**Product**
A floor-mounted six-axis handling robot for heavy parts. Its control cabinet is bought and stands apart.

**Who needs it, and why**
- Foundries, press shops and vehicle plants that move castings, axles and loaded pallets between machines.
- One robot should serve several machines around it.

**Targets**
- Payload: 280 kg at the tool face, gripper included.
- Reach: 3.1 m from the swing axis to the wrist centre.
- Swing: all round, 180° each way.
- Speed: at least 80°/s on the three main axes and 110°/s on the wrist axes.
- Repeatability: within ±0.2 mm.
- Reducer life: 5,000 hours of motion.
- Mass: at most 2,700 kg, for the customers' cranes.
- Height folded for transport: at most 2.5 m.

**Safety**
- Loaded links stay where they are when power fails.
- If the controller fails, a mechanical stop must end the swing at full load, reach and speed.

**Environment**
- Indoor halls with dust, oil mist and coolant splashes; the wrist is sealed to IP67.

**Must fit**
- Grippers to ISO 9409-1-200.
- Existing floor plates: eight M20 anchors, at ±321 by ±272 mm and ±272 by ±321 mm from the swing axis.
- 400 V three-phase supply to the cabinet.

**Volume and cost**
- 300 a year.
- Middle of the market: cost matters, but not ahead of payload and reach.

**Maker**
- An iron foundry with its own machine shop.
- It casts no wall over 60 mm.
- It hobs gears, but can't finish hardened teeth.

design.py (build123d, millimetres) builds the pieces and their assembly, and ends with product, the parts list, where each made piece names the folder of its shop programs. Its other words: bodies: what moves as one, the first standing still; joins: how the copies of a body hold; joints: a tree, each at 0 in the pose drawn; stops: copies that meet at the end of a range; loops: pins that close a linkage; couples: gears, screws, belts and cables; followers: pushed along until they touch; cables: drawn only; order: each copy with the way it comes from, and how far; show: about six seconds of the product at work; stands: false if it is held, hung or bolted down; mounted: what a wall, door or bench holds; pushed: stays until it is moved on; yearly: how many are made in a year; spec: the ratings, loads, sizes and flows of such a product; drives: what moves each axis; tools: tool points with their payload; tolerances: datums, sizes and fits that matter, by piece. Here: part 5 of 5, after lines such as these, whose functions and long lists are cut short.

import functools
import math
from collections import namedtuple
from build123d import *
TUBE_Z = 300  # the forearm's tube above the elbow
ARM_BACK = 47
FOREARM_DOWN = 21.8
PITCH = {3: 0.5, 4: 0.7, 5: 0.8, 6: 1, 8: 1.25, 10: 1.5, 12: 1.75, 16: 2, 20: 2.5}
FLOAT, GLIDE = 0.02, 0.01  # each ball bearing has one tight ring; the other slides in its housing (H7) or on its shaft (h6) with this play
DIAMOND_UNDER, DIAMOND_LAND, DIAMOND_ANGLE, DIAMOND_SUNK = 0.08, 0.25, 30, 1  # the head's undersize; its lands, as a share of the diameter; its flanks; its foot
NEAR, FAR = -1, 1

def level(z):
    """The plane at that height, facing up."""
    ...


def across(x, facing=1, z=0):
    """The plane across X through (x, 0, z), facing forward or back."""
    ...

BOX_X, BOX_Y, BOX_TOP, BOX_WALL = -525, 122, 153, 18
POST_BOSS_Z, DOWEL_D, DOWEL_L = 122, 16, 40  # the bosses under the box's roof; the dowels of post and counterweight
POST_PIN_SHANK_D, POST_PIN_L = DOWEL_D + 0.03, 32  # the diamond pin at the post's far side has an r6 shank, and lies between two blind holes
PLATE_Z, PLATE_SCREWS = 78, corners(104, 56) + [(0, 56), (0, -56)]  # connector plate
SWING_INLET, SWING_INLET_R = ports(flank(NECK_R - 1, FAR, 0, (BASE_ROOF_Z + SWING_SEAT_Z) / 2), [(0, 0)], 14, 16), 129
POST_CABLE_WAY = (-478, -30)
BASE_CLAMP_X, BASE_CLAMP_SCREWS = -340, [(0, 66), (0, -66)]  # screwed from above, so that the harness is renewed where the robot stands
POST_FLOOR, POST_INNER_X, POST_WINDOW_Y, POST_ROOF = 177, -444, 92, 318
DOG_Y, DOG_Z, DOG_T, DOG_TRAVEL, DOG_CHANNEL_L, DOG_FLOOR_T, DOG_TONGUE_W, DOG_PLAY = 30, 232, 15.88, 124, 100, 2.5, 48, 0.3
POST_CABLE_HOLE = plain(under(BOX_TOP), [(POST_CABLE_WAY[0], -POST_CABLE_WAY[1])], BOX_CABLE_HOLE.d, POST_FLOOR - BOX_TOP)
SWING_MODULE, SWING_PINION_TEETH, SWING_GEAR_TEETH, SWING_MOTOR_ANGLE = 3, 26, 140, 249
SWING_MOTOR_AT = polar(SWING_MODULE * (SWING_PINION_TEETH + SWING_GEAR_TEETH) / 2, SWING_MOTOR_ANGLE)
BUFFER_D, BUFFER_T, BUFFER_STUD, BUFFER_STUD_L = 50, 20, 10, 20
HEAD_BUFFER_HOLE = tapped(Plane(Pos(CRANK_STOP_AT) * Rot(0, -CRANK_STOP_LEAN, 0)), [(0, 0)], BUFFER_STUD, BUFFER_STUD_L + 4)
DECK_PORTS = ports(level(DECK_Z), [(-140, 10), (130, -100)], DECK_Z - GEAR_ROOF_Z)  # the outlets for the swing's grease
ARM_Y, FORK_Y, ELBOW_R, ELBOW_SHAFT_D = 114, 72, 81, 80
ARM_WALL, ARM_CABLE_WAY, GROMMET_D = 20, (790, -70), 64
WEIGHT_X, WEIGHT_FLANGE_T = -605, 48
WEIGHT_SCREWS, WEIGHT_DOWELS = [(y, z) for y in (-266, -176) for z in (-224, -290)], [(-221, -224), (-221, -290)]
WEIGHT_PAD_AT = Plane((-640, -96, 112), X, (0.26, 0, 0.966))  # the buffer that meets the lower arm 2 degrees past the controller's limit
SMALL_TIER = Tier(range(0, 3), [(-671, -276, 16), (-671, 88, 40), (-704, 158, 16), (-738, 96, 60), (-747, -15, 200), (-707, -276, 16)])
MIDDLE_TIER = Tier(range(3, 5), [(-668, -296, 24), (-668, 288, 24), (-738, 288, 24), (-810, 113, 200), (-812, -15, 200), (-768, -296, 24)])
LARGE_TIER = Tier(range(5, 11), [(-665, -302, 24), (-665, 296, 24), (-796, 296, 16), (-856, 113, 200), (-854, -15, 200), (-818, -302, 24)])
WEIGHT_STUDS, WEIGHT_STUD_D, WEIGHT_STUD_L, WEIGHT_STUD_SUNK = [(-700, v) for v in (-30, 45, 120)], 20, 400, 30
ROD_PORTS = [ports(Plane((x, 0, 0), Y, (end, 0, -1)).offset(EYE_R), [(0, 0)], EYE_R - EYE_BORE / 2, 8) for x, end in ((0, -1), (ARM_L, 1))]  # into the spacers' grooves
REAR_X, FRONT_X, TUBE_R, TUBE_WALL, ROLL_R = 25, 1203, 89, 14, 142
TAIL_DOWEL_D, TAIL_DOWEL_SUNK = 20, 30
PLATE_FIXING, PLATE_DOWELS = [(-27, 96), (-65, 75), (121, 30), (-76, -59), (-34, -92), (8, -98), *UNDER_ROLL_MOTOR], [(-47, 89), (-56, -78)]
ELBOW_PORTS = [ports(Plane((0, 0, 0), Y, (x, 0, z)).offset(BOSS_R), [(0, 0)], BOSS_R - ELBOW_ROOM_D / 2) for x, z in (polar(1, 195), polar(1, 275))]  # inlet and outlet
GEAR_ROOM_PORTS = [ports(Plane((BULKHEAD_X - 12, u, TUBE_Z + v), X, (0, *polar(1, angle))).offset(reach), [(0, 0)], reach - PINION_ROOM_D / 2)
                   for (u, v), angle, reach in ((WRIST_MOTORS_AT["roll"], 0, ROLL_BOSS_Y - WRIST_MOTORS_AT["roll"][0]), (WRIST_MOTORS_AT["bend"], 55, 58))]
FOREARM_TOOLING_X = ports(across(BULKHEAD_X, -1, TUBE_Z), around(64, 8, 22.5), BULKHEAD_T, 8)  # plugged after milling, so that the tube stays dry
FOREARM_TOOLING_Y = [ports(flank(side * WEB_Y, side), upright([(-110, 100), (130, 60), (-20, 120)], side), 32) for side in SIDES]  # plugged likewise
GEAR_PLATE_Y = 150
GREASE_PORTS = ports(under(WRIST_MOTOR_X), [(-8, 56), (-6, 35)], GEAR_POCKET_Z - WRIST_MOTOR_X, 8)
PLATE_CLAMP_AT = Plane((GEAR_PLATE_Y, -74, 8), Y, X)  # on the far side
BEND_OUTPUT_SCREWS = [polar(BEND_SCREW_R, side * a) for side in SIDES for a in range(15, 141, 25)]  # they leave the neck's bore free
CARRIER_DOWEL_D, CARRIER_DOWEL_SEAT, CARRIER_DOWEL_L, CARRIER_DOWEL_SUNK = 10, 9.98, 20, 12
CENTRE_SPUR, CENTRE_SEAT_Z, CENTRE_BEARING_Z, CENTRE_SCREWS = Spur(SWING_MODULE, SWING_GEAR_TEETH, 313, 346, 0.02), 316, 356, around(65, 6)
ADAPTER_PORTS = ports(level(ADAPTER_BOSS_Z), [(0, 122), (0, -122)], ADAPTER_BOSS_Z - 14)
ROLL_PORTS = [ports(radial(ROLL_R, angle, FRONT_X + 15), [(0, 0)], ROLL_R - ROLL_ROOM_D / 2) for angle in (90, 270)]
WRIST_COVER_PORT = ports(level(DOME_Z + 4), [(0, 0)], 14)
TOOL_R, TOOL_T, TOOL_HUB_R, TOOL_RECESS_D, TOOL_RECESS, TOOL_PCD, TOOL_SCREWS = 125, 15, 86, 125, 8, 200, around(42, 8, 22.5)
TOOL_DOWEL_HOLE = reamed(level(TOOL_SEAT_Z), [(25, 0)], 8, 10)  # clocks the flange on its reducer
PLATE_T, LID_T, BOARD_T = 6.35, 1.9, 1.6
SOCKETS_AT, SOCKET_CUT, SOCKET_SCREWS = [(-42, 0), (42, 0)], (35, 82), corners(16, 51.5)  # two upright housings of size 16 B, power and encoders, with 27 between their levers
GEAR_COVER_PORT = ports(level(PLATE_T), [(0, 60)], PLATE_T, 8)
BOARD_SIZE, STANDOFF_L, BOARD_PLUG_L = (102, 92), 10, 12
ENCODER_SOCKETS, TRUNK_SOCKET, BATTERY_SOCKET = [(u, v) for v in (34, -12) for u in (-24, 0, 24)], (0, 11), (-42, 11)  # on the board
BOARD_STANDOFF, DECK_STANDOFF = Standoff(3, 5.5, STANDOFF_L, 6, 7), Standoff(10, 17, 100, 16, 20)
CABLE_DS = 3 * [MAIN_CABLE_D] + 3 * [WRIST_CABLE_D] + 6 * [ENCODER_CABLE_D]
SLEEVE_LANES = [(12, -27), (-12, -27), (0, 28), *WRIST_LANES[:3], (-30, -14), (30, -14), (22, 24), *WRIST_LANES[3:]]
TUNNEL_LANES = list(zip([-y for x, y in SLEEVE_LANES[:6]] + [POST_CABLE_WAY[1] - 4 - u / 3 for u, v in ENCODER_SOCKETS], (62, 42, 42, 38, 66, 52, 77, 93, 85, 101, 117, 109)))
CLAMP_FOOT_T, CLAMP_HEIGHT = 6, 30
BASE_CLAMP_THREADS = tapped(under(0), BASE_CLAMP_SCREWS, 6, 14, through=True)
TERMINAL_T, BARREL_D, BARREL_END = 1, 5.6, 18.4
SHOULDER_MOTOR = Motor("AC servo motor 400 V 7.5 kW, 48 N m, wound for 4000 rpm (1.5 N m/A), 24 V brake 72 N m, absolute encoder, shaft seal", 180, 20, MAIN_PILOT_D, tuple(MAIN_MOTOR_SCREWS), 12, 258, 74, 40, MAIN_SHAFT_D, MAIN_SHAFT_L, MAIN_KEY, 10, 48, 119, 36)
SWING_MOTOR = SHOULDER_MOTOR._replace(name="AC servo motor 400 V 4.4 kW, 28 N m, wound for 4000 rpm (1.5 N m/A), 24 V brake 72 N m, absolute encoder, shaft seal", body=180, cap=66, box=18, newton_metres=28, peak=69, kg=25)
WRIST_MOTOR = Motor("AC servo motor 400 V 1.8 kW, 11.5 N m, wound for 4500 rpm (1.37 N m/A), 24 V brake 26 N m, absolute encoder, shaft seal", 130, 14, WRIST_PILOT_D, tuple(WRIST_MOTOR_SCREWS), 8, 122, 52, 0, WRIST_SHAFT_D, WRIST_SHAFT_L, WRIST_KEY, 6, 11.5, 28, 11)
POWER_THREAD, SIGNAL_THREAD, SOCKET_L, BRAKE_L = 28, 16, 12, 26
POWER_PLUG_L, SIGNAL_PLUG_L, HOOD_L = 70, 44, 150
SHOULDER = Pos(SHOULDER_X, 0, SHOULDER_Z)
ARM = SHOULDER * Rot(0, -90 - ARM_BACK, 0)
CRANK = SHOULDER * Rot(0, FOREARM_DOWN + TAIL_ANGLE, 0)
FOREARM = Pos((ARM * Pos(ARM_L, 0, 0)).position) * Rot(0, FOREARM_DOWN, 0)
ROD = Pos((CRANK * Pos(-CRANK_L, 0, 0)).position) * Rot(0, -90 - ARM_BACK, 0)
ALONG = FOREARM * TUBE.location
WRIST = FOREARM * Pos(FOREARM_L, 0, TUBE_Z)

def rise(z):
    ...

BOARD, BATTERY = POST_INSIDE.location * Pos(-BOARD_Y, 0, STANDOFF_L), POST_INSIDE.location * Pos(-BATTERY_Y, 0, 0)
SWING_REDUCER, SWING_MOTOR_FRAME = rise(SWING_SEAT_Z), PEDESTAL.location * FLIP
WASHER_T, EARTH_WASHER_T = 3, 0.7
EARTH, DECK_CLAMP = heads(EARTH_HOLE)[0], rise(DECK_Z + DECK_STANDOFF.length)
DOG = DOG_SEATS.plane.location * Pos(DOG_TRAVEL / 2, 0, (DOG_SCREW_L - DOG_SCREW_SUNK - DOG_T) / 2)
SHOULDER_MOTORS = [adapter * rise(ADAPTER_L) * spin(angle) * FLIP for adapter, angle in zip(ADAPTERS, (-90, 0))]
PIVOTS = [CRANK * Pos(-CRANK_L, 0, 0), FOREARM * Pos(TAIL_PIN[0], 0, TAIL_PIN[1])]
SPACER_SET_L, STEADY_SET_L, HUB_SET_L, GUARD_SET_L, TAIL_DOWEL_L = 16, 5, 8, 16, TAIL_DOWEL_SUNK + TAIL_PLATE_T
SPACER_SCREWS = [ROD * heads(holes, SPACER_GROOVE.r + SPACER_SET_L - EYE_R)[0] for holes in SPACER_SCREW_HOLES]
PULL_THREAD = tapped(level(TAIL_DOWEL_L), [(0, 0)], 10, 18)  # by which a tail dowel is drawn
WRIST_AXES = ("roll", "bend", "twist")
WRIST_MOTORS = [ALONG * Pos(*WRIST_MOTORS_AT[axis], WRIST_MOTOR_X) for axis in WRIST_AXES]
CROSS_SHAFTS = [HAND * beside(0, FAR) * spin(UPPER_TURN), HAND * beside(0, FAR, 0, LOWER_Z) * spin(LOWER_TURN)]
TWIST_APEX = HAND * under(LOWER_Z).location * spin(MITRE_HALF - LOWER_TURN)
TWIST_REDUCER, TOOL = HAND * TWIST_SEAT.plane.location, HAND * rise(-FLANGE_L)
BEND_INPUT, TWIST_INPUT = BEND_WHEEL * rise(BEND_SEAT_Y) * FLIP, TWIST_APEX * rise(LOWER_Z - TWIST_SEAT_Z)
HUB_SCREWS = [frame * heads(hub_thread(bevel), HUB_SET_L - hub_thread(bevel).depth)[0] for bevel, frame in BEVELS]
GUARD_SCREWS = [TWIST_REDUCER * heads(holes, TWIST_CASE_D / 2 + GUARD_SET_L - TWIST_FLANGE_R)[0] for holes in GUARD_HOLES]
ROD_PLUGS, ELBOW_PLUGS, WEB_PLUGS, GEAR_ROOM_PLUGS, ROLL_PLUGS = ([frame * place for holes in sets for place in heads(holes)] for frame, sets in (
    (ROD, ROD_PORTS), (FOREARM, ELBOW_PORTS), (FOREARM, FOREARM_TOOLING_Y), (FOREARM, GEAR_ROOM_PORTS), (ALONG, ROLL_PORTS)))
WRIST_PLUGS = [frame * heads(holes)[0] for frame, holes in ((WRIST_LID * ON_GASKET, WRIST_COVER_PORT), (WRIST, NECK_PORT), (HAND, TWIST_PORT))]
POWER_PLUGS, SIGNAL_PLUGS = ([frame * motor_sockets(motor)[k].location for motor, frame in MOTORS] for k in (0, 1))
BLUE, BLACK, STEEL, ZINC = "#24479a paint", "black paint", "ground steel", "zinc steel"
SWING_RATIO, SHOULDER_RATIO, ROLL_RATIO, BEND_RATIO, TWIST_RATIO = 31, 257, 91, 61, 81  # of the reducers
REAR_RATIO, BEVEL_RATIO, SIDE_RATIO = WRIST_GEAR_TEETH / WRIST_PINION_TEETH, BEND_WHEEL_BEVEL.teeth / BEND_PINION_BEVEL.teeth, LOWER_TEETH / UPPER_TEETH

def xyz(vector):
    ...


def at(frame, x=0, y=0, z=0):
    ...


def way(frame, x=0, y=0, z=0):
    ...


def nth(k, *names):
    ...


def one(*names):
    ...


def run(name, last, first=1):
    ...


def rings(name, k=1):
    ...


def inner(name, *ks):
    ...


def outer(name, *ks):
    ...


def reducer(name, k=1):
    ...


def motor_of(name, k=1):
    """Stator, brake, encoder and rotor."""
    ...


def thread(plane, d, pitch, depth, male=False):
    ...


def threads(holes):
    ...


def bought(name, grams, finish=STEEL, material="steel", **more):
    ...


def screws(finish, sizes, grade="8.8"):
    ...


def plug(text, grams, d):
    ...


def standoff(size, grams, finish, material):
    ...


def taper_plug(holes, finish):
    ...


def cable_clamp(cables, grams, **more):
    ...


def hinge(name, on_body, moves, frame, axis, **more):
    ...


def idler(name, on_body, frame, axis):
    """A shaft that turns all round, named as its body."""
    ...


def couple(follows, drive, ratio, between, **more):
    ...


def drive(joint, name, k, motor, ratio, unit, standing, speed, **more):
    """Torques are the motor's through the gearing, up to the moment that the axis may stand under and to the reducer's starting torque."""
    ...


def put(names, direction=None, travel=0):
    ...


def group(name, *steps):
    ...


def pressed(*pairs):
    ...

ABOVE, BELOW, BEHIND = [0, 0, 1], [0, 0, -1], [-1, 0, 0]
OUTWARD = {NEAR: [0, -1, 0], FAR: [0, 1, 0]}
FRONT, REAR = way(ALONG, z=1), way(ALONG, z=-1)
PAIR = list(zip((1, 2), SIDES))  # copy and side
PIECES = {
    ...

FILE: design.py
    "Weight stud": bought(f"stud bolt DIN 976 M{WEIGHT_STUD_D} x {WEIGHT_STUD_L}, 8.8", 830, BLUE, threads=[thread(level(WEIGHT_STUD_L), WEIGHT_STUD_D, PITCH[WEIGHT_STUD_D], WEIGHT_STUD_L, True)]),
    "Weight nut": {"bought": f"ISO4032 M{WEIGHT_STUD_D}", "finish": BLUE},
    **screws(ZINC, {"Connector plate": "6x16", "Socket": "4x10", "Board": "3x6", "Battery": "4x10", "Battery cover": "5x10", "Index": "10x20", "Main motor": "12x40", "Wrist motor": "8x25", "Earth": "6x10", "Clamp": "6x14",
                    "Base clamp": "6x30", "Deck clamp": "10x20"}),
    **screws("blackened steel", {"Post": "16x50", "Swing carrier": "16x65", "Centre gear": "8x50", "Shoulder carrier": "16x120", "Arm carrier": "20x130", "Support": "10x30", "Wrist case": "8x35",
                                 "Bend carrier": "12x100", "Tool flange": "12x30"}, "12.9"),
    **screws("blackened steel", {"Swing pinion": "10x35", "Input": "10x45", "Gear plate": "8x40", "Wrist pinion": "6x45", "Far cartridge": "6x45", "Pivot": "16x40"}),
    # The anchors run on into the user's floor plate; they are drawn only down to the floor
    "Anchor bolt": bought("floor anchor M20 with socket head, drawn down to the floor", 200, ZINC), "Anchor washer": {"bought": "ISO7089 M20", "finish": ZINC},
    **{f"{name} screw": {"bought": f"ISO4026 M{d}x{length}"} for name, d, length in (("Spacer", 6, SPACER_SET_L), ("Steady", 4, STEADY_SET_L), ("Hub", 5, HUB_SET_L), ("Guard", 6, GUARD_SET_L))},
    "Carrier dowel": bought(f"hardened diamond locating pin {CARRIER_DOWEL_D} m6 x {CARRIER_DOWEL_L}, head {CARRIER_DOWEL_D - DIAMOND_UNDER:g}, steel", 10),
    "Post diamond pin": bought(f"hardened diamond locating pin {DOWEL_D} r6 x {POST_PIN_L}, head {DOWEL_D - DIAMOND_UNDER:g}, steel", 43),
    **{f"{name} dowel": {"bought": f"ISO2338 {DOWEL_D}x{DOWEL_L}"} for name in ("Post", "Counterweight")}, "Gear plate dowel": {"bought": "ISO2338 8x20"},
    "Tool flange dowel": bought(f"hardened diamond locating pin {TOOL_DOWEL_HOLE.d} r6 x 20, head {TOOL_DOWEL_HOLE.d - GLIDE:g}, steel", 6.5),
    "Tail dowel": bought(f"hardened dowel pin with internal thread ISO8735 {TAIL_DOWEL_D} x {TAIL_DOWEL_L}", 135, BLUE, threads=threads(PULL_THREAD)),
    **{f"{name} plug": taper_plug(holes, BLUE) for name, holes in (("Deck", DECK_PORTS), ("Adapter", ADAPTER_PORTS), ("Gear plate", GREASE_PORTS), ("Wrist", WRIST_COVER_PORT), ("Gear cover", GEAR_COVER_PORT),
                                                                   ("Elbow", ELBOW_PORTS[0]), ("Rod", ROD_PORTS[0]), ("Roll", ROLL_PORTS[0]), ("Web", FOREARM_TOOLING_Y[0]), ("Gear room", GEAR_ROOM_PORTS[0]), ("Base", SWING_INLET))},
    "Bulkhead plug": taper_plug(FOREARM_TOOLING_X, "blackened steel"),
    "Standoff": standoff(BOARD_STANDOFF, 2, "brass", "brass C360"), "Deck standoff": standoff(DECK_STANDOFF, 195, ZINC, "free-cutting steel 11SMnPb30"),
    "Arm grommet": bought(f"cable grommet for a {GROMMET_D} hole", 25, "black rubber", "rubber CR"), "Post grommet": bought(f"cable grommet for a {POST_CABLE_HOLE.d} hole", 16, "black rubber", "rubber CR"),
    "Base clamp": cable_clamp(12, 330, threads=threads(BASE_CLAMP_THREADS)), "Deck clamp": cable_clamp(12, 240), "Harness clamp": cable_clamp(6, 70),
    "Earth washer": bought("serrated lock washer DIN 6798 A 6.4", 0.35, ZINC, "spring steel"), "Earth terminal": bought("bare crimp ring terminal M6, 4-6 mm2", 2, "tin", "copper"),
    "Stop pad": bought(f"polyurethane buffer {BUFFER_D} x {BUFFER_T}, 92 Shore A, with M{BUFFER_STUD} stud", 90, "black rubber", "TPU", threads=[thread(Plane.XY, BUFFER_STUD, PITCH[BUFFER_STUD], BUFFER_STUD_L, True)]),
    "Battery": bought("lithium battery pack 3.6 V 8 Ah with protection and keyed plug", 140, "black plastic", "ABS"),
    "Base socket": bought("heavy-duty rectangular connector, size 16 B, bulkhead housing with modular inserts, 500 V, to 40 A steady and 70 A peak", 380, "grey paint", "aluminium A380"),
    "Power plug": plug("keyed circular plug M28 for motor and brake, 630 V 46 A", 130, POWER_THREAD),
    "Hooded power plug": plug("keyed hooded plug M28 for motor and brake, 630 V 70 A", 620, POWER_THREAD),
    "Encoder plug": plug("keyed circular plug M16 for encoder, 10 poles", 35, SIGNAL_THREAD),
}

WEIGHT_PLATES = run("Small weight plate", len(SMALL_TIER.layers)) + run("Middle weight plate", len(MIDDLE_TIER.layers)) + run("Large weight plate", len(LARGE_TIER.layers))
HUB_O_RINGS = {side: nth(k, "Inner hub O-ring", "Outer hub O-ring") for k, side in PAIR}
BODIES = {
    "base": one("Base"),
    "stop dog": one("Stop dog"),
    "head": [*one("Head", "Swing reducer case", "Sleeve seal", "Power plug", "Swing case O-ring", "Swing motor O-ring", "Deck clamp", "Shoulder reducer case", "Arm reducer case"),
             *run("Deck standoff", 2), *run("Deck clamp screw", 2), *run("Swing case screw", 24), *outer("Centre"), *outer("Pinion"), *run("Deck plug", 2), *motor_of("Swing")[:3], *run("Main motor screw", 12),
             *(name for k in (1, 2) for name in nth(k, "Shoulder O-ring", "Motor adapter", "Input seal", "Hooded power plug") + motor_of("Shoulder", k)[:3]),
             *run("Adapter screw", 24), *run("Arm case screw", 32), *run("Arm adapter screw", 24), *run("Adapter plug", 4), *run("Encoder plug", 3), "Stop pad-4"],
    "centre gear": [*one("Centre gear", "Swing reducer input"), *run("Centre gear screw", 6), *inner("Centre")],
    "swing rotor": [*one("Swing motor rotor", "Swing pinion", "Swing pinion screw", "Pinion circlip"), *inner("Pinion")],
    "crank rotor": nth(1, "Shoulder motor rotor", "Shoulder reducer input", "Input screw"),
    "arm rotor": [*nth(2, "Shoulder motor rotor", "Input screw"), "Arm reducer input-1"],
    "lower arm": [*one("Lower arm", "Arm grommet", "Harness clamp", "Arm reducer carrier", "Elbow shaft", "Elbow collar", "Elbow spacer"), *run("Clamp screw", 2), *run("Arm carrier screw", 18), *outer("Support"),
                  *inner("Elbow", 1, 2), "Pivot screw-3", *run("Elbow cap", 2), *run("Elbow cap screw", 8), *run("Stop pad", 3, 2), *HUB_O_RINGS[FAR]],
    "crank": [*one("Crank", "Shoulder reducer carrier", "Support shaft", "Support circlip", "Counterweight", "Stop pad", "Rod pin", "Collar", "Cone spacer", "Pivot screw"), *run("Shoulder carrier screw", 16), *run("Support screw", 6), *inner("Support"),
              *run("Counterweight screw", 4), *WEIGHT_PLATES, *run("Weight stud", 3), *run("Weight nut", 3), *run("Counterweight dowel", 2), *inner("Rod", 1, 2), *run("Pin cap", 2), *run("Pin cap screw", 6), *HUB_O_RINGS[NEAR]],
    "rod": [*one("Rod"), *run("Spacer", 2), *run("Spacer screw", 2), *outer("Rod", 1, 2, 3, 4), *run("Rod seal", 4), *run("Rod plug", 2)],
    "forearm": [*one("Forearm", "Gear plate", "Roll housing", "Roll reducer case", "Seal plate", "Seal plate O-ring", "Roll seal"), *outer("Elbow", 1, 2), *run("Elbow seal", 2), *run("Elbow plug", 2), *run("Web plug", 6), *run("Gear room plug", 2), *run("Roll plug", 2),
                *run("Tail plate", 2), *run("Tail screw", 6), *run("Tail dowel", 4), *nth(2, "Rod pin", "Collar", "Cone spacer", "Pivot screw"), *inner("Rod", 3, 4), *run("Pin cap", 4, 3), *run("Pin cap screw", 12, 7),
                *run("Gear plate screw", 8), *run("Gear plate dowel", 2), *run("Gear plate plug", 2), *run("Bulkhead plug", 8), *run("Wrist motor O-ring", 3), "Wrist case O-ring-1", "Harness clamp-2", *run("Clamp screw", 4, 3),
                *(name for k in (1, 2, 3) for name in motor_of("Wrist", k)[:3]), *run("Wrist motor screw", 12), *run("Power plug", 4, 2), *run("Encoder plug", 6, 4),
                *outer("Roll gear"), *outer("Twist rod"), *run("Roll housing screw", 14), *run("Wrist case screw", 24)],
    **{f"{axis} rotor": [*nth(k, "Wrist motor rotor", "Wrist pinion screw"), f"{axis.title()} pinion-1"] for k, axis in enumerate(WRIST_AXES, 1)},
    "roll shaft": [*one("Roll tube", "Roll gear", "Roll reducer input", "Tube seal"), *run("Roll key", 2), *inner("Roll gear"), *outer("Bend tube")],
    "bend shaft": [*one("Bend tube", "Seal sleeve", "Bend gear", "Bevel pinion", "Hub screw", "Pinion shim", "Tube circlip", "Steady bush", "Steady screw"), *run("Bend key", 2), *outer("Twist rod", 2), *inner("Bend tube"), *inner("Cartridge", 1, 2)],
    "twist shaft": [*one("Twist rod", "Twist gear", "Mitre gear", "Mitre shim"), "Hub screw-3", "Circlip-3", *run("Twist key", 2), *inner("Twist rod", 1, 2)],
    "wrist": [*one("Wrist body", "Roll reducer carrier", "Bevel cartridge", "Bend reducer carrier", "Far cartridge", "Roll carrier O-ring", "Bend carrier O-ring", "Far O-ring"), *run("Wrist body screw", 14), *outer("Cartridge", 1, 2), *run("Bend carrier screw", len(BEND_OUTPUT_SCREWS)),
              "Wrist plug-2", *run("Carrier dowel", 2), *run("Far cartridge screw", 6), *inner("Far"), *outer("Cross", 1, 2)],
    "bend input": [*one("Bend reducer input", "Bevel wheel", "Wheel shim", "Wheel key"), "Hub screw-2"],
    "upper shaft": [*one("Cross shaft", "Upper gear", "Circlip"), "Mitre gear-2", "Mitre shim-2", "Hub screw-4", *run("Twist key", 4, 3), *inner("Cross", 1, 2)],
    "bend housing": [*one("Bend housing", "Bend reducer case", "Wrist gasket", "Wrist cover", "Wrist plug", "Far seal", "Gear gasket", "Gear cover", "Gear cover plug", "Twist O-ring", "Twist reducer case", "Guard ring"),
                     "Wrist case O-ring-2", *run("Wrist case screw", 48, 25), *run("Cover screw", 15), *run("Keeper washer", 2), *run("Keeper screw", 2), *run("Guard screw", 2),
                     "Wrist plug-3", *outer("Far"), *outer("Cross", 3, 4), *run("Twist case screw", 10)],
    "lower shaft": ["Cross shaft-2", "Lower gear-1", "Circlip-2", "Mitre gear-3", "Mitre shim-3", "Hub screw-5", *run("Twist key", 6, 5), *inner("Cross", 3, 4)],
    "twist input": ["Twist reducer input-1", "Mitre gear-4", "Mitre shim-4", "Twist key-7", "Circlip-4"],
    "flange": [*one("Tool flange", "Tool flange dowel", "Twist reducer carrier"), *run("Tool flange screw", 8)],
}

# Every screw takes thread locker, of the sealing kind where it opens into grease, and gear plate and roll housing lie on liquid gasket. Neither is drawn
JOINS = pressed(
    (one("Cable sleeve", "Post dowel", "Post diamond pin"), one("Base")), (one("Post grommet"), one("Post")), (one("Sleeve seal"), one("Head")), (inner("Centre"), one("Centre gear")), (inner("Pinion"), one("Swing pinion")),
    (run("Input seal", 2), run("Motor adapter", 2)), (inner("Support"), one("Support shaft")), (one("Arm grommet", "Elbow shaft"), one("Lower arm")),
    (run("Counterweight dowel", 2) + one("Rod pin"), one("Crank")), (run("Tail dowel", 2), one("Tail plate")), (run("Tail dowel", 4, 3) + ["Rod pin-2"], ["Tail plate-2"]),
    (outer("Elbow", 1, 2) + run("Elbow seal", 2) + run("Tail dowel", 4) + run("Gear plate dowel", 2), one("Forearm")), (inner("Elbow", 1, 2), one("Elbow shaft")),
    (outer("Rod", 1, 2, 3, 4) + run("Rod seal", 4), one("Rod")), *((inner("Rod", 2 * k - 1, 2 * k), nth(k, "Rod pin")) for k in (1, 2)),
    (outer("Twist rod", 1, 2), one("Gear plate", "Bevel pinion")), (one("Roll reducer input"), one("Roll tube")), (inner("Roll gear") + outer("Bend tube"), one("Roll gear")),
    (one("Roll seal", "Tube seal"), one("Seal plate", "Roll reducer input")), (inner("Cartridge", 1, 2) + one("Seal sleeve"), one("Bend tube")),
    (one("Bevel cartridge") + run("Carrier dowel", 2), one("Wrist body")), (inner("Far"), one("Far cartridge")),
    (one("Upper gear") + inner("Cross", 1, 2), ["Cross shaft-1"]), (one("Lower gear") + inner("Cross", 3, 4), ["Cross shaft-2"]), (one("Far seal"), one("Bend housing")), (one("Tool flange dowel"), one("Tool flange")))
JOINS.append([WEIGHT_PLATES[0], "Counterweight-1", "glue"])

# At work the lower arm goes only 45 back; the last 2 degrees are only for folding it up
BENT = 90 - FOREARM_DOWN
JOINTS = [
    hinge("swing", "base", "head", Location(), ABOVE, range=[-180, 180]),
    hinge("shoulder", "head", "lower arm", SHOULDER, OUTWARD[FAR], range=[0, ARM_BACK + 90]),
    hinge("crank", "head", "crank", SHOULDER, OUTWARD[FAR], range=[-15.5 - FOREARM_DOWN, 120 - FOREARM_DOWN], after={"shoulder": 105}),
    hinge("elbow", "lower arm", "forearm", FOREARM, OUTWARD[FAR]),
    hinge("rod pivot", "crank", "rod", ROD, OUTWARD[FAR]),
    hinge("roll", "forearm", "wrist", WRIST, FRONT, range=[-360, 360]),
    hinge("bend", "wrist", "bend housing", WRIST, OUTWARD[FAR], range=[-125 - BENT, 125 - BENT]),
    hinge("twist", "bend housing", "flange", TOOL, BELOW, range=[-360, 360]),
    {"name": "stop dog", "type": "slide", "on": "base", "moves": "stop dog", "at": at(DOG), "axis": OUTWARD[NEAR], "range": [0, DOG_TRAVEL]},
    idler("centre gear", "head", rise(CENTRE_BEARING_Z), ABOVE), idler("swing rotor", "head", SWING_MOTOR_FRAME, ABOVE),
    *(idler(name, "head", frame, OUTWARD[FAR]) for name, frame in zip(("crank rotor", "arm rotor"), SHOULDER_MOTORS)),
    *(idler(f"{axis} rotor", "forearm", frame, FRONT) for axis, frame in zip(WRIST_AXES, WRIST_MOTORS)),
    *(idler(f"{axis} shaft", "forearm", ALONG, FRONT) for axis in WRIST_AXES),
    idler("bend input", "bend housing", WRIST, OUTWARD[FAR]), idler("upper shaft", "bend housing", WRIST, OUTWARD[FAR]),
    idler("lower shaft", "bend housing", CROSS_SHAFTS[1], OUTWARD[FAR]), idler("twist input", "bend housing", TWIST_APEX, BELOW),
]

# The wrist is a differential: roll also carries the bend and twist shafts round, and bend the twist shaft. The controller turns their motors along.
COUPLES = [
    couple("centre gear", "swing", SWING_RATIO, one("Swing reducer input", "Swing reducer carrier"), unit=True),
    couple("swing rotor", "centre gear", -SWING_GEAR_TEETH / SWING_PINION_TEETH, one("Swing pinion", "Centre gear")),
    couple("crank rotor", "crank", SHOULDER_RATIO, one("Shoulder reducer input", "Shoulder reducer carrier"), unit=True),
    couple("arm rotor", "shoulder", SHOULDER_RATIO, one("Arm reducer input", "Arm reducer carrier"), unit=True),
    couple("roll shaft", "roll", ROLL_RATIO, one("Roll reducer input", "Roll reducer carrier"), unit=True),
    couple("bend input", "bend", -BEND_RATIO - 1, one("Bend reducer input", "Bend reducer carrier"), unit=True),
    couple("twist input", "twist", TWIST_RATIO, one("Twist reducer input", "Twist reducer carrier"), unit=True),
    couple("bend shaft", "bend", BEND_RATIO * BEVEL_RATIO, one("Bevel pinion", "Bevel wheel")),
    couple("lower shaft", "twist input", -1, run("Mitre gear", 4, 3)),
    couple("upper shaft", "lower shaft", -SIDE_RATIO, one("Upper gear", "Lower gear")),
    couple("twist shaft", "upper shaft", 1, run("Mitre gear", 2)),
    *(couple(f"{axis} rotor", f"{axis} shaft", -REAR_RATIO, one(f"{axis.title()} pinion", f"{axis.title()} gear")) for axis in WRIST_AXES),
]

# With 280 kg at the tool face, the lower arm's drive holds 10130 N m at most, the crank's 4580 and the bend's 790; the rest of the peak speeds them up.
# The shoulder's two reducers are rated at a cycle's mean speed of 10 rpm (1.13 times their torque at 15); the wrist's figures are the moments that it may stand under.
DRIVES = [
    drive("swing", "Swing", 1, SWING_MOTOR, SWING_RATIO * SWING_GEAR_TEETH / SWING_PINION_TEETH, "Swing", 4900, 85),  # held there by its amplifier, for the end stop's sake
    drive("shoulder", "Shoulder", 2, SHOULDER_MOTOR, SHOULDER_RATIO, "Arm", 10160, 90),
    drive("crank", "Shoulder", 1, SHOULDER_MOTOR, SHOULDER_RATIO, "Shoulder", 5530, 90),
    drive("roll", "Wrist", 1, WRIST_MOTOR, ROLL_RATIO * REAR_RATIO, "Roll", 1960, 125),
    drive("bend", "Wrist", 2, WRIST_MOTOR, BEND_RATIO * BEVEL_RATIO * REAR_RATIO, "Bend", 1960, 125, **{"with": "roll"}),
    drive("twist", "Wrist", 3, WRIST_MOTOR, TWIST_RATIO * SIDE_RATIO * REAR_RATIO, "Twist", 950, 205, **{"with": "bend"}),
]


def hub_screw(k):
    return put(nth(k, "Hub screw"), way(HUB_SCREWS[k - 1], z=1), 20)


def plugged(name, frames, first=1):
    return [put(nth(k, name), way(frame, z=1), 20) for k, frame in enumerate(frames, first)]


def cross_shaft_steps(k, holder=()):
    """A cross shaft with its bearings, shim and keys."""
    keyed_side = way(CROSS_SHAFTS[k - 1], x=1)
    return [put(nth(k, "Cross shaft")), put(rings("Cross", 2 * k - 1), OUTWARD[NEAR], 45), put(nth(k + 1, "Mitre shim"), OUTWARD[NEAR], 30), put(nth(2 * k + 1, "Twist key"), keyed_side, 20),
            *holder, put(rings("Cross", 2 * k), OUTWARD[FAR], 45), put(nth(2 * k + 2, "Twist key"), keyed_side, 60)]


def sidelong(names, first, near, then, far):
    """Pieces that leave their place by two straight moves."""
    return {"put": names, "path": [xyz(Vector(first) * near), xyz(Vector(then) * far)]}


ORDER = [
    put(one("Base")), put(one("Post dowel", "Post diamond pin"), ABOVE, 30), put(one("Base plug"), OUTWARD[FAR], 20), put(one("Earth washer"), BELOW, 150), put(one("Earth terminal"), BELOW, 150), put(one("Earth screw"), BELOW, 150),
    put(one("Base clamp"), BELOW, 150), put(run("Base clamp screw", 2), ABOVE, 50),
    group("post", put(one("Post")), sidelong(one("Post grommet"), ABOVE, 30, BEHIND, 100), put(run("Standoff", 4), BEHIND, 100), put(one("Encoder board"), BEHIND, 100), put(run("Board screw", 4), BEHIND, 100), put(one("Battery"), BEHIND, 100), put(run("Battery screw", 2), BEHIND, 100),
          put(one("Stop dog"), way(DOG, z=1), 20), put(run("Dog screw", 2), way(DOG, z=1), 70)),
    group("swing drive", put(reducer("Swing")), put(one("Centre gear"), ABOVE, 20), put(run("Centre gear screw", 6), ABOVE, 80), put(rings("Centre"), ABOVE, 30),
          put(one("Swing case O-ring"), ABOVE, 120), put(one("Swing carrier O-ring"), BELOW, 10)),
    group("head", put(one("Head")), put(one("Sleeve seal"), BELOW, 140), put(["@swing drive"], BELOW, 130), put(run("Swing case screw", 24), BELOW, 100)),
    put(["@head"], ABOVE, 40), put(run("Swing carrier screw", 16), BELOW, 220), put(one("Cable sleeve"), BELOW, 420), put(run("Deck plug", 2), ABOVE, 30),
    put(run("Deck standoff", 2), ABOVE, 30), put(one("Deck clamp"), ABOVE, 30), put(run("Deck clamp screw", 2), ABOVE, 40), put(one("Swing motor O-ring"), ABOVE, 10),
    put(["Stop pad-4"], xyz(HEAD_BUFFER_HOLE.plane.z_dir), 30),
    sidelong(["@post"], ABOVE, 22, BEHIND, 200), put(run("Post screw", 4), BELOW, 200),
    group("swing pinion", put(one("Swing pinion")), put(rings("Pinion"), ABOVE, 120), put(one("Pinion circlip"), ABOVE, 100)),
    group("swing motor", put(motor_of("Swing")), put(["@swing pinion"], BELOW, 90), put(one("Swing pinion screw"), BELOW, 170)),
    sidelong(["@swing motor"], ABOVE, 220, BEHIND, 150), put(run("Main motor screw", 4), ABOVE, 280),

    group("crank", put(one("Crank")), put(one("Support shaft"), OUTWARD[NEAR], 90), put(run("Support screw", 6), OUTWARD[NEAR], 50), put(rings("Support"), OUTWARD[FAR], 60), put(one("Support circlip"), OUTWARD[FAR], 20),
          put(run("Counterweight dowel", 2), way(CRANK, x=-1), 40)),
    group("lower arm", put(one("Lower arm")), put(run("Stop pad", 3, 2), way(ARM, z=1), 30), put(one("Arm grommet"), OUTWARD[FAR], 30), put(["@crank"], OUTWARD[NEAR], 300)),
    put(["@lower arm"], ABOVE, 600), put(one("Harness clamp"), OUTWARD[FAR], 20), put(run("Clamp screw", 2), OUTWARD[FAR], 60),
    *(group(f"{name.lower()} reducer", put(reducer(name)[:2]), put(HUB_O_RINGS[side], OUTWARD[-side], 10)) for name, side in (("Shoulder", NEAR), ("Arm", FAR))),
    put(["@shoulder reducer"], OUTWARD[NEAR], 150), put(["@arm reducer"], OUTWARD[FAR], 150), put(run("Arm case screw", 32), OUTWARD[FAR], 80),
    *(step for (k, side), hub, ring in zip(PAIR, (run("Shoulder carrier screw", 16), run("Arm carrier screw", 18)), ("Adapter screw", "Arm adapter screw")) for step in (
        put(hub, OUTWARD[side], 230), put(nth(k, "Shoulder O-ring"), OUTWARD[side], 30),
        group(f"adapter {k}", put(nth(k, "Motor adapter")), put(nth(k, "Input seal"), OUTWARD[-side], 40), put(run("Adapter plug", 2 * k, 2 * k - 1), OUTWARD[side], 50)),
        put([f"@adapter {k}"], OUTWARD[side], 40), put(run(ring, 24), OUTWARD[side], 100),
        group(f"shoulder motor {k}", put(motor_of("Shoulder", k)), put(reducer("Shoulder" if side == NEAR else "Arm")[2:], OUTWARD[-side], 90), put(nth(k, "Input screw"), OUTWARD[-side], 80)))),
    *(step for k, side in PAIR for step in (put([f"@shoulder motor {k}"], OUTWARD[side], 140), put(run("Main motor screw", 4 * k + 4, 4 * k + 1), OUTWARD[side], 360))),

    group("forearm", put(one("Forearm")), put(rings("Elbow", 1), OUTWARD[NEAR], 60), put(one("Elbow spacer"), OUTWARD[FAR], 100), put(rings("Elbow", 2), OUTWARD[FAR], 60),
          *(put(nth(k, "Elbow seal"), OUTWARD[side], 20) for k, side in PAIR), *plugged("Elbow plug", ELBOW_PLUGS), *plugged("Web plug", WEB_PLUGS), *plugged("Gear room plug", GEAR_ROOM_PLUGS),
          *(put(names, OUTWARD[side], 80) for k, side in PAIR for names in (nth(k, "Tail plate"), run("Tail screw", 3 * k, 3 * k - 2), run("Tail dowel", 2 * k, 2 * k - 1)))),
    put(["@forearm"], way(FOREARM, z=1), 300), put(one("Elbow shaft"), OUTWARD[FAR], 240), put(one("Elbow collar"), OUTWARD[NEAR], 80), put(["Pivot screw-3"], OUTWARD[NEAR], 70),
    *(put(names, OUTWARD[side], 40) for k, side in PAIR for names in (nth(k, "Elbow cap"), run("Elbow cap screw", 4 * k, 4 * k - 3))),

    group("rod", put(one("Rod")), put(run("Spacer", 2), OUTWARD[FAR], 60), *plugged("Spacer screw", SPACER_SCREWS), *plugged("Rod plug", ROD_PLUGS),
          *(put(rings("Rod", j), OUTWARD[NEAR], 50) for j in (1, 3)), put(run("Cone spacer", 2), OUTWARD[FAR], 60), *(put(rings("Rod", j), OUTWARD[FAR], 50) for j in (2, 4)),
          *(put(nth(j, "Rod seal"), OUTWARD[side], 20) for k, side in PAIR for j in (k, k + 2))),
    put(["@rod"], way(ROD, z=1), 250), put(run("Rod pin", 2), OUTWARD[FAR], 230), put(run("Collar", 2), OUTWARD[NEAR], 110), put(run("Pivot screw", 2), OUTWARD[NEAR], 90),
    *(put(names, OUTWARD[side], 50) for k, side in PAIR for j in (k, k + 2) for names in (nth(j, "Pin cap"), run("Pin cap screw", 3 * j, 3 * j - 2))),

    group("roll tube", put(one("Roll tube")), put(run("Roll key", 2), OUTWARD[FAR], 20)),
    group("roll reducer", put(reducer("Roll")), put(one("Tube seal"), FRONT, 40), {"put": one("Wrist case O-ring"), "in_place": "opened"}),
    group("seal plate", put(one("Seal plate")), put(one("Roll seal"), FRONT, 20), {"put": one("Seal plate O-ring"), "in_place": "opened"}),
    group("roll unit", put(one("Roll housing")), put(["@roll reducer"], REAR, 120), put(run("Wrist case screw", 24), REAR, 80), put(["@seal plate"], REAR, 50), put(["@roll tube"], REAR, 60), *plugged("Roll plug", ROLL_PLUGS)),
    put(["@roll unit"], FRONT, 1150), put(run("Roll housing screw", 14), FRONT, 110), put(one("Roll carrier O-ring"), FRONT, 10),
    group("twist rod", put(one("Twist rod")), put(["Circlip-3"], FRONT, 50)), group("bend tube", put(one("Bend tube")), put(one("Seal sleeve"), FRONT, 290), put(one("Tube circlip"), FRONT, 240)),
    group("bevel pinion", put(one("Bevel pinion")), put(rings("Twist rod", 2), FRONT, 30)),
    group("long shafts", put(one("Bevel cartridge")), put(rings("Cartridge", 1), REAR, 30), put(rings("Cartridge", 2), FRONT, 30), put(["@bend tube"], REAR, 300),
          put(one("Steady bush"), FRONT, 800), put(one("Steady screw"), way(ALONG, y=1), 20), put(["@twist rod"], FRONT, 1600), put(one("Pinion shim"), FRONT, 80),
          put(["Bend key-2"], OUTWARD[FAR], 40), put(["@bevel pinion"], FRONT, 80), hub_screw(1),
          put(one("Mitre shim"), FRONT, 30), sidelong(["Twist key-2"], OUTWARD[FAR], 5, FRONT, 30), put(one("Mitre gear"), FRONT, 30), hub_screw(3)),
    group("upper shaft", *cross_shaft_steps(1, [group("far cartridge", put(one("Far cartridge")), put(rings("Far"), OUTWARD[NEAR], 60)), put(["@far cartridge"], OUTWARD[FAR], 100)]),
          put(["Mitre gear-2"], OUTWARD[NEAR], 30), hub_screw(4)),
    group("lower shaft", *cross_shaft_steps(2)),
    group("bend drive", put(reducer("Bend")), put(one("Wheel shim"), OUTWARD[FAR], 40), sidelong(one("Wheel key"), way(BEND_INPUT, x=1), 4, OUTWARD[FAR], 40),
          put(one("Bevel wheel"), OUTWARD[FAR], 40), hub_screw(2), put(one("Bend carrier O-ring"), OUTWARD[FAR], 40), {"put": ["Wrist case O-ring-2"], "in_place": "opened"}),
    group("twist drive", put(reducer("Twist")), put(["Mitre shim-4"], ABOVE, 30), sidelong(["Twist key-7"], way(TWIST_INPUT, x=1), 4, ABOVE, 30),
          put(["Mitre gear-4"], ABOVE, 30), put(["Circlip-4"], ABOVE, 10), put(one("Twist O-ring"), ABOVE, 30)),
    group("wrist", put(one("Wrist body")), put(one("Carrier dowel"), REAR, 20), put(["Carrier dowel-2"], OUTWARD[NEAR], 20), put(["@long shafts"], REAR, 300), put(one("Far O-ring"), OUTWARD[FAR], 10)),
    put(["@wrist"], FRONT, 1340), *(sidelong(names, FRONT, 64, OUTWARD[side], 150) for names, side in ((run("Wrist body screw", 7), FAR), (run("Wrist body screw", 14, 8), NEAR))),
    put(one("Bend housing"), BELOW, 300), put(one("Far seal"), OUTWARD[FAR], 70),
    put(["@bend drive"], OUTWARD[NEAR], 160), put(run("Bend carrier screw", len(BEND_OUTPUT_SCREWS)), OUTWARD[NEAR], 150), put(run("Wrist case screw", 48, 25), OUTWARD[NEAR], 90),
    put(["@upper shaft"], OUTWARD[FAR], 120), put(run("Far cartridge screw", 6), OUTWARD[FAR], 90), put(["@lower shaft"], OUTWARD[FAR], 120),
    sidelong(["Mitre gear-3"], OUTWARD[NEAR], 27, BELOW, 80), hub_screw(5), *plugged("Wrist plug", WRIST_PLUGS[1:], 2),
    put(run("Keeper washer", 2), OUTWARD[FAR], 30), put(run("Keeper screw", 2), OUTWARD[FAR], 40), put(one("Upper gear"), OUTWARD[FAR], 40), put(one("Lower gear"), OUTWARD[FAR], 40), put(run("Circlip", 2), OUTWARD[FAR], 10),
    put(one("Gear gasket"), OUTWARD[FAR], 10), put(one("Gear cover"), OUTWARD[FAR], 20), put(run("Cover screw", 15, 7), OUTWARD[FAR], 30), put(one("Gear cover plug"), OUTWARD[FAR], 20),
    put(one("Wrist gasket"), OUTWARD[NEAR], 10), put(one("Wrist cover"), OUTWARD[NEAR], 20), put(run("Cover screw", 6), OUTWARD[NEAR], 50), put(one("Wrist plug"), OUTWARD[NEAR], 20),
    put(["@twist drive"], BELOW, 80), put(run("Twist case screw", 10), BELOW, 90), put(one("Guard ring"), BELOW, 50),
    *(put(nth(k, "Guard screw"), way(frame, z=1), 25) for k, frame in enumerate(GUARD_SCREWS, 1)),
    group("tool flange", put(one("Tool flange")), put(one("Tool flange dowel"), ABOVE, 20)), put(["@tool flange"], BELOW, 20), put(run("Tool flange screw", 8), BELOW, 70),

    group("roll gear", put(one("Roll gear")), put(rings("Roll gear"), FRONT, 50), put(rings("Bend tube"), REAR, 30)), group("gear plate", put(one("Gear plate")), put(rings("Twist rod"), FRONT, 50)),
    put(run("Bulkhead plug", 8), REAR, 60), put(["@roll gear"], REAR, 140), sidelong(["Bend key-1"], OUTWARD[FAR], 6, REAR, 80), put(one("Bend gear"), REAR, 80), put(["Twist key-1"], OUTWARD[FAR], 20), put(one("Twist gear"), REAR, 50),
    put(run("Gear plate dowel", 2), REAR, 30), put(["@gear plate"], REAR, 50), put(run("Gear plate screw", 8), REAR, 80), put(run("Gear plate plug", 2), REAR, 30),
    put(run("Wrist motor O-ring", 3), REAR, 10), put(["Harness clamp-2"], OUTWARD[FAR], 20), put(run("Clamp screw", 4, 3), OUTWARD[FAR], 60),
    *(step for k, axis in enumerate(WRIST_AXES, 1) for step in (
        group(f"{axis} motor", put(motor_of("Wrist", k)), put(one(f"{axis.title()} pinion"), FRONT, 50), put(nth(k, "Wrist pinion screw"), FRONT, 70)),
        put([f"@{axis} motor"], REAR, 100), put(run("Wrist motor screw", 4 * k, 4 * k - 3), REAR, 200))),

    group("counterweight", put(one("Counterweight")), put(run("Weight stud", 3), OUTWARD[FAR], 60), *(put([plate], OUTWARD[FAR], 430) for plate in WEIGHT_PLATES), put(run("Weight nut", 3), OUTWARD[FAR], 40)),
    put(["@counterweight"], way(CRANK, x=-1), 100), put(run("Counterweight screw", 4), way(CRANK, x=1), 100), put(one("Stop pad"), way(CRANK * WEIGHT_PAD_AT.location, z=1), 25),
    *(put([name], way(frame, z=1), 20) for name, frame in zip(["Power plug-1", *run("Hooded power plug", 2), *run("Power plug", 4, 2), *run("Encoder plug", 6)], POWER_PLUGS + SIGNAL_PLUGS)),
    put(one("Connector plate"), BEHIND, 20), put(run("Connector plate screw", 6), BEHIND, 30), put(run("Base socket", 2), BEHIND, 40), put(run("Socket screw", 8), BEHIND, 40),
    put(one("Battery cover"), BEHIND, 20), put(run("Battery cover screw", 4), BEHIND, 30), put(one("Index plate"), ABOVE, 15), put(run("Index screw", 2), ABOVE, 30),
    put(run("Anchor washer", 8), ABOVE, 20), put(run("Anchor bolt", 8), ABOVE, 100),
]

# Electrics. The cabinet holds the main switch and fuses, the six amplifiers, the brake supply and the stop circuit; the cables end at the base's two sockets.
# Rails, all from the cabinet: 400 V three-phase from each amplifier, 24 V 6 A for the brakes, 5 V 1.5 A for the encoders; 3.6 V 1 mA from the battery in the post.
# Swing motor: amplifier 1 (19 A, 46 A peak) and brake output 1, by a cable 4 x 4 + 2 x 1 mm2 from the power socket.
# Amplifier 1 has limits that a failed controller can't lift: 85 degrees/s, and past 180 degrees either way the brake closes and the motor is cut off.
# Lower arm and crank motors: amplifiers 2 and 3 (32 A, 69 A peak; 350 V of back EMF at full speed) and brake outputs 2 and 3, each by a cable 4 x 6 + 2 x 1 mm2.
# Roll, bend and twist motors: amplifiers 4 to 6 (8.4 A, 20 A peak) and brake outputs 4 to 6, each by a cable 4 x 2.5 + 2 x 0.75 mm2.
# Encoders: serial inputs 1 to 6, by the trunk from the other socket to the board and a screened cable from there to each. There are no other sensors, and no fan.
# The user's air and signal lines for a gripper are left out
# Earth: a 6 mm2 lead from the power socket to the base's own screw, and the fourth core of each power cable to its motor, whose flange earths head or forearm. The links cool the motors.
# The stop buttons on cabinet and pendant open two contactors before the amplifiers and cut the brake supply, so that all brakes close.
# The user's fence, with its door in the same stop circuit, keeps people from the moving links. Cabinet, pendant and fence are left out
TRUNK_D, EARTH_LEAD_D, BATTERY_LEAD_D, BEND_DIAMETERS = 9, 5, 3, 3
SOCKET_INNER_X, TUNNEL_END_X, OVER_DECK_Z, WINDOW_X, LOOP_X = BOX_X - PLATE_T + 22, -310, 575, 128, -331
POWER_Y, SIGNAL_Y = (-u for u, v in SOCKETS_AT)
POWER_TAILS = [(8, 66), (8, 47), (-9, 63), (-9, 45), (-9, 94), (-9, 80)]  # where each power cable leaves its socket: beside its middle, and above the floor
# A loose half coil in the base gives every cable over a metre between its clamps, for half a turn each way, and the length that it needs to wind up.
COIL_START_X, COIL_SIDE_X, COIL_FRONT_X, COIL_Y = -200, -90, 140, 154
INBOARD_Y, ARM_LANE_Y, PLATE_LANE_Y = 56, ARM_Y + CLAMP_HEIGHT, GEAR_PLATE_Y + CLAMP_HEIGHT
# The harness bows past each axis by this, which gives it its length for the whole range: at the elbow every cable has 615 or more between clamps that stand 536 apart at most.
SHOULDER_SLACK, ELBOW_SLACK, ELBOW_BULGE = (45, 5), (-200, -50), 60
Corner = namedtuple("Corner", "body point radius then", defaults=(0, None))


def point(frame, x=0, y=0, z=0):
    return (frame * Pos(x, y, z)).position


def cable(d, *route):
    """A cable that runs straight from corner to corner, with a bend at each; at a joint the bend begins on one link and ends on the next."""
    places = [Vector(corner.point) for corner in route]
    legs = [(b - a).normalized() for a, b in zip(places, places[1:])]
    through = [[route[0].body, xyz(places[0]), xyz(legs[0])]]
    for corner, place, before, after in zip(route[1:], places[1:], legs, legs[1:]):
        reach = max(corner.radius, BEND_DIAMETERS * d) * math.tan(math.radians(before.get_angle(after)) / 2)
        through += [[corner.body, xyz(place - before * reach), xyz(before)], [corner.then or corner.body, xyz(place + after * reach), xyz(after)]]
    return {"d": d, "finish": "black rubber", "through": through + [[route[-1].body, xyz(places[-1]), xyz(legs[-1])]]}


def corners_on(body, *points):
    return [Corner(body, p) for p in points]


def into(body, frame, length, lead):
    """The last leg, straight into a plug."""
    return corners_on(body, point(frame, z=length + lead), point(frame, z=length))


def up_the_sleeve(k, top=OVER_DECK_Z):
    """Cable k, from the power socket or from the board, through both clamps to above the deck."""
    (y, z), place = TUNNEL_LANES[k], SLEEVE_LANES[k]
    if k < 6:
        u, v = POWER_TAILS[k]
        start = [(SOCKET_INNER_X, POWER_Y + u, v), (SOCKET_INNER_X + 20, POWER_Y + u, v), (BASE_CLAMP_X - 30, y, z)]
    else:
        u, v = ENCODER_SOCKETS[k - 6]
        lead, back = (49, 13) if v > 0 else (26, 4)
        start = [point(BOARD, u, v, BOARD_PLUG_L), point(BOARD, u, v, BOARD_PLUG_L + lead), (POST_CABLE_WAY[0] - back, y, POST_FLOOR + 12), (POST_CABLE_WAY[0] - back, y, z), (TUNNEL_END_X, y, z)]
    lane = -place[1]
    coil = [(COIL_START_X - lane / 2, lane), (COIL_SIDE_X - lane / 2, COIL_Y + lane), (COIL_FRONT_X + lane, COIL_Y + lane), (COIL_FRONT_X + lane, -lane)]
    bends = [Corner("base", (*spot, z), COIL_Y / 2 - 1 + turn * lane) for spot, turn in zip(coil, (-1, 1, 1, 1))]
    return [*corners_on("base", *start), *bends, Corner("base", (*place, z)), Corner("head", (*place, top))]


def to_head(k, *route):
    """Out through the window in a leg's web, to a motor on the head."""
    return cable(CABLE_DS[k], *up_the_sleeve(k), *corners_on("head", *route[:-2]), *route[-2:])


def to_wrist(k, plug_frame, length):
    """Up to the shoulder's axis, inside the lower arm, out on its far side, past the elbow's axis and round behind the motors."""
    (lane, tier), (way_x, way_z), end = SLEEVE_LANES[k], ARM_CABLE_WAY, (FOREARM.inverse() * plug_frame).position
    inside, outside, wide, clamp_x = INBOARD_Y + tier, ARM_LANE_Y + tier, PLATE_LANE_Y + tier, PLATE_CLAMP_AT.origin.Z + lane
    return cable(CABLE_DS[k], *up_the_sleeve(k, OVER_DECK_Z - 0.6 * lane), Corner("head", (lane + 105, inside, 620 - 0.6 * lane)), Corner("head", point(SHOULDER, SHOULDER_SLACK[0] + lane, inside, SHOULDER_SLACK[1]), 130, "lower arm"),
                 *corners_on("lower arm", *(point(ARM, x, y, way_z - lane) for x, y in ((420, inside), (way_x - tier, inside), (way_x - tier, outside), (1010, outside)))),
                 Corner("lower arm", point(FOREARM, ELBOW_SLACK[0] + 2.8 * lane, wide + ELBOW_BULGE - 0.7 * lane, ELBOW_SLACK[1] + 1.2 * lane), 80 - lane, "forearm"),
                 *corners_on("forearm", *(point(FOREARM, *spot) for spot in ((clamp_x, wide, 150 - lane / 2), (clamp_x, wide, 296 + lane), (LOOP_X - tier, wide, end.Z), (LOOP_X - tier, end.Y, end.Z))), point(plug_frame, z=length)))


CABLES = [
    to_head(0, (160, -120, 565), (160, SWING_MOTOR_AT[1], 555), *into("head", POWER_PLUGS[0], POWER_PLUG_L, 75)),
    to_head(1, (WINDOW_X, -150, 550), (WINDOW_X, -400, 510), *into("head", POWER_PLUGS[1], HOOD_L, 70)),
    to_head(2, (WINDOW_X, 150, 550), (WINDOW_X, 420, 510), (-110, 580, 720), *into("head", POWER_PLUGS[2], HOOD_L, 80)),
    *(to_wrist(k, POWER_PLUGS[k], POWER_PLUG_L) for k in (3, 4, 5)),
    to_head(6, (-10, -70, 560), (WINDOW_X - 10, -150, 525), (WINDOW_X - 10, -367, 490), *into("head", SIGNAL_PLUGS[0], SIGNAL_PLUG_L, 40)),
    to_head(7, (WINDOW_X + 12, -80, 595), (WINDOW_X + 12, -390, 560), (170, -560, 740), *into("head", SIGNAL_PLUGS[1], SIGNAL_PLUG_L, 60)),
    to_head(8, (WINDOW_X + 20, 130, 560), (WINDOW_X + 20, 440, 540), *into("head", SIGNAL_PLUGS[2], SIGNAL_PLUG_L, 36)),
    *(to_wrist(k + 6, SIGNAL_PLUGS[k], SIGNAL_PLUG_L) for k in (3, 4, 5)),
    cable(EARTH_LEAD_D, *corners_on("base", *((x, POWER_Y + 8, PLATE_Z + 14) for x in (SOCKET_INNER_X, EARTH.position.X + BARREL_END + 35))),
          *into("base", EARTH * across(0, 1, EARTH_WASHER_T + BARREL_D / 2).location, BARREL_END, 35)),
    cable(TRUNK_D, *corners_on("base", (SOCKET_INNER_X, SIGNAL_Y + 8, PLATE_Z - 20), *((-466, POST_CABLE_WAY[1] + 12, z) for z in (PLATE_Z - 20, POST_FLOOR + 18))), *into("base", BOARD * Pos(*TRUNK_SOCKET), BOARD_PLUG_L, 62)),
    cable(BATTERY_LEAD_D, *corners_on("base", *(point(BATTERY, 10, BATTERY_SOCKET[1], z) for z in (32, 50))), *into("base", BOARD * Pos(*BATTERY_SOCKET), BOARD_PLUG_L, 28)),
]

DOWEL_POSITION = 0.025  # the zone for blind holes that take two round dowels; the bushes of both pieces' jigs are jig-bored as a pair


def dowelled(plane, points, land):
    """The tolerances of two dowel holes in a joint's face. The datums are that face, at the point `land`, and the holes themselves."""
    holes = [at(plane.location, *point, -5) for point in points]
    return {"datums": [at(plane.location, *land), *holes], "features": [{"at": hole, "size": "H7", "position": DOWEL_POSITION} for hole in holes]}


TOLERANCES = {"Forearm": dowelled(across(REAR_X, -1, TUBE_Z), [(-u, v) for u, v in PLATE_DOWELS], (50, 70)), "Gear plate": dowelled(level(REAR_X), PLATE_DOWELS, (-50, 70)),
              "Crank": dowelled(across(WEIGHT_X, -1), [(-y, z) for y, z in WEIGHT_DOWELS], (220, -260)), "Counterweight": dowelled(across(WEIGHT_X), WEIGHT_DOWELS, (-220, -260)),
              "together": [["Forearm", "Tail plate"]]}

product = {
    "name": "Six-axis handling robot, 280 kg",
    "yearly": 300,
    "pieces": PIECES,
    "bodies": BODIES,
    "joins": JOINS,
    "joints": JOINTS,
    "loops": [{"between": ["rod", "forearm"], "at": at(PIVOTS[1]), "axis": OUTWARD[FAR]}],
    "couples": COUPLES,
    "followers": [{"joint": "stop dog", "between": one("Stop dog", "Head"), "pushed": True}],
    "stops": [{"joint": "stop dog", "at": end, "between": ["Stop dog-1", screw]} for end, screw in zip((0, DOG_TRAVEL), run("Dog screw", 2))],
    "drives": DRIVES,
    "tools": [{"on": "Tool flange-1", "at": at(TOOL), "payload_kg": 280}],
    "cables": CABLES,  # laid before the covers go on, in the clamps' open halves
    "order": ORDER,
    "tolerances": TOLERANCES,
    "show": [{"move": {"shoulder": 80, "crank": 5, "bend": -5}, "seconds": 1.5},
             {"move": {"shoulder": 50, "crank": -25, "bend": 25, "swing": 100, "twist": 180}, "seconds": 1.5},
             {"move": {"shoulder": 70, "crank": -10, "bend": -110, "roll": 120, "twist": 360}, "seconds": 1.5},
             {"move": {"swing": 0, "shoulder": 0, "crank": 0, "roll": 0, "bend": 0, "twist": 0}, "seconds": 2}],
    "stands": False,
    "mounted": ["Base-1", *run("Anchor bolt", 8)],
    "spec": {"grams": 2380000, "mates": [["Tool flange-1", f"PCD {TOOL_PCD}"]]},
}
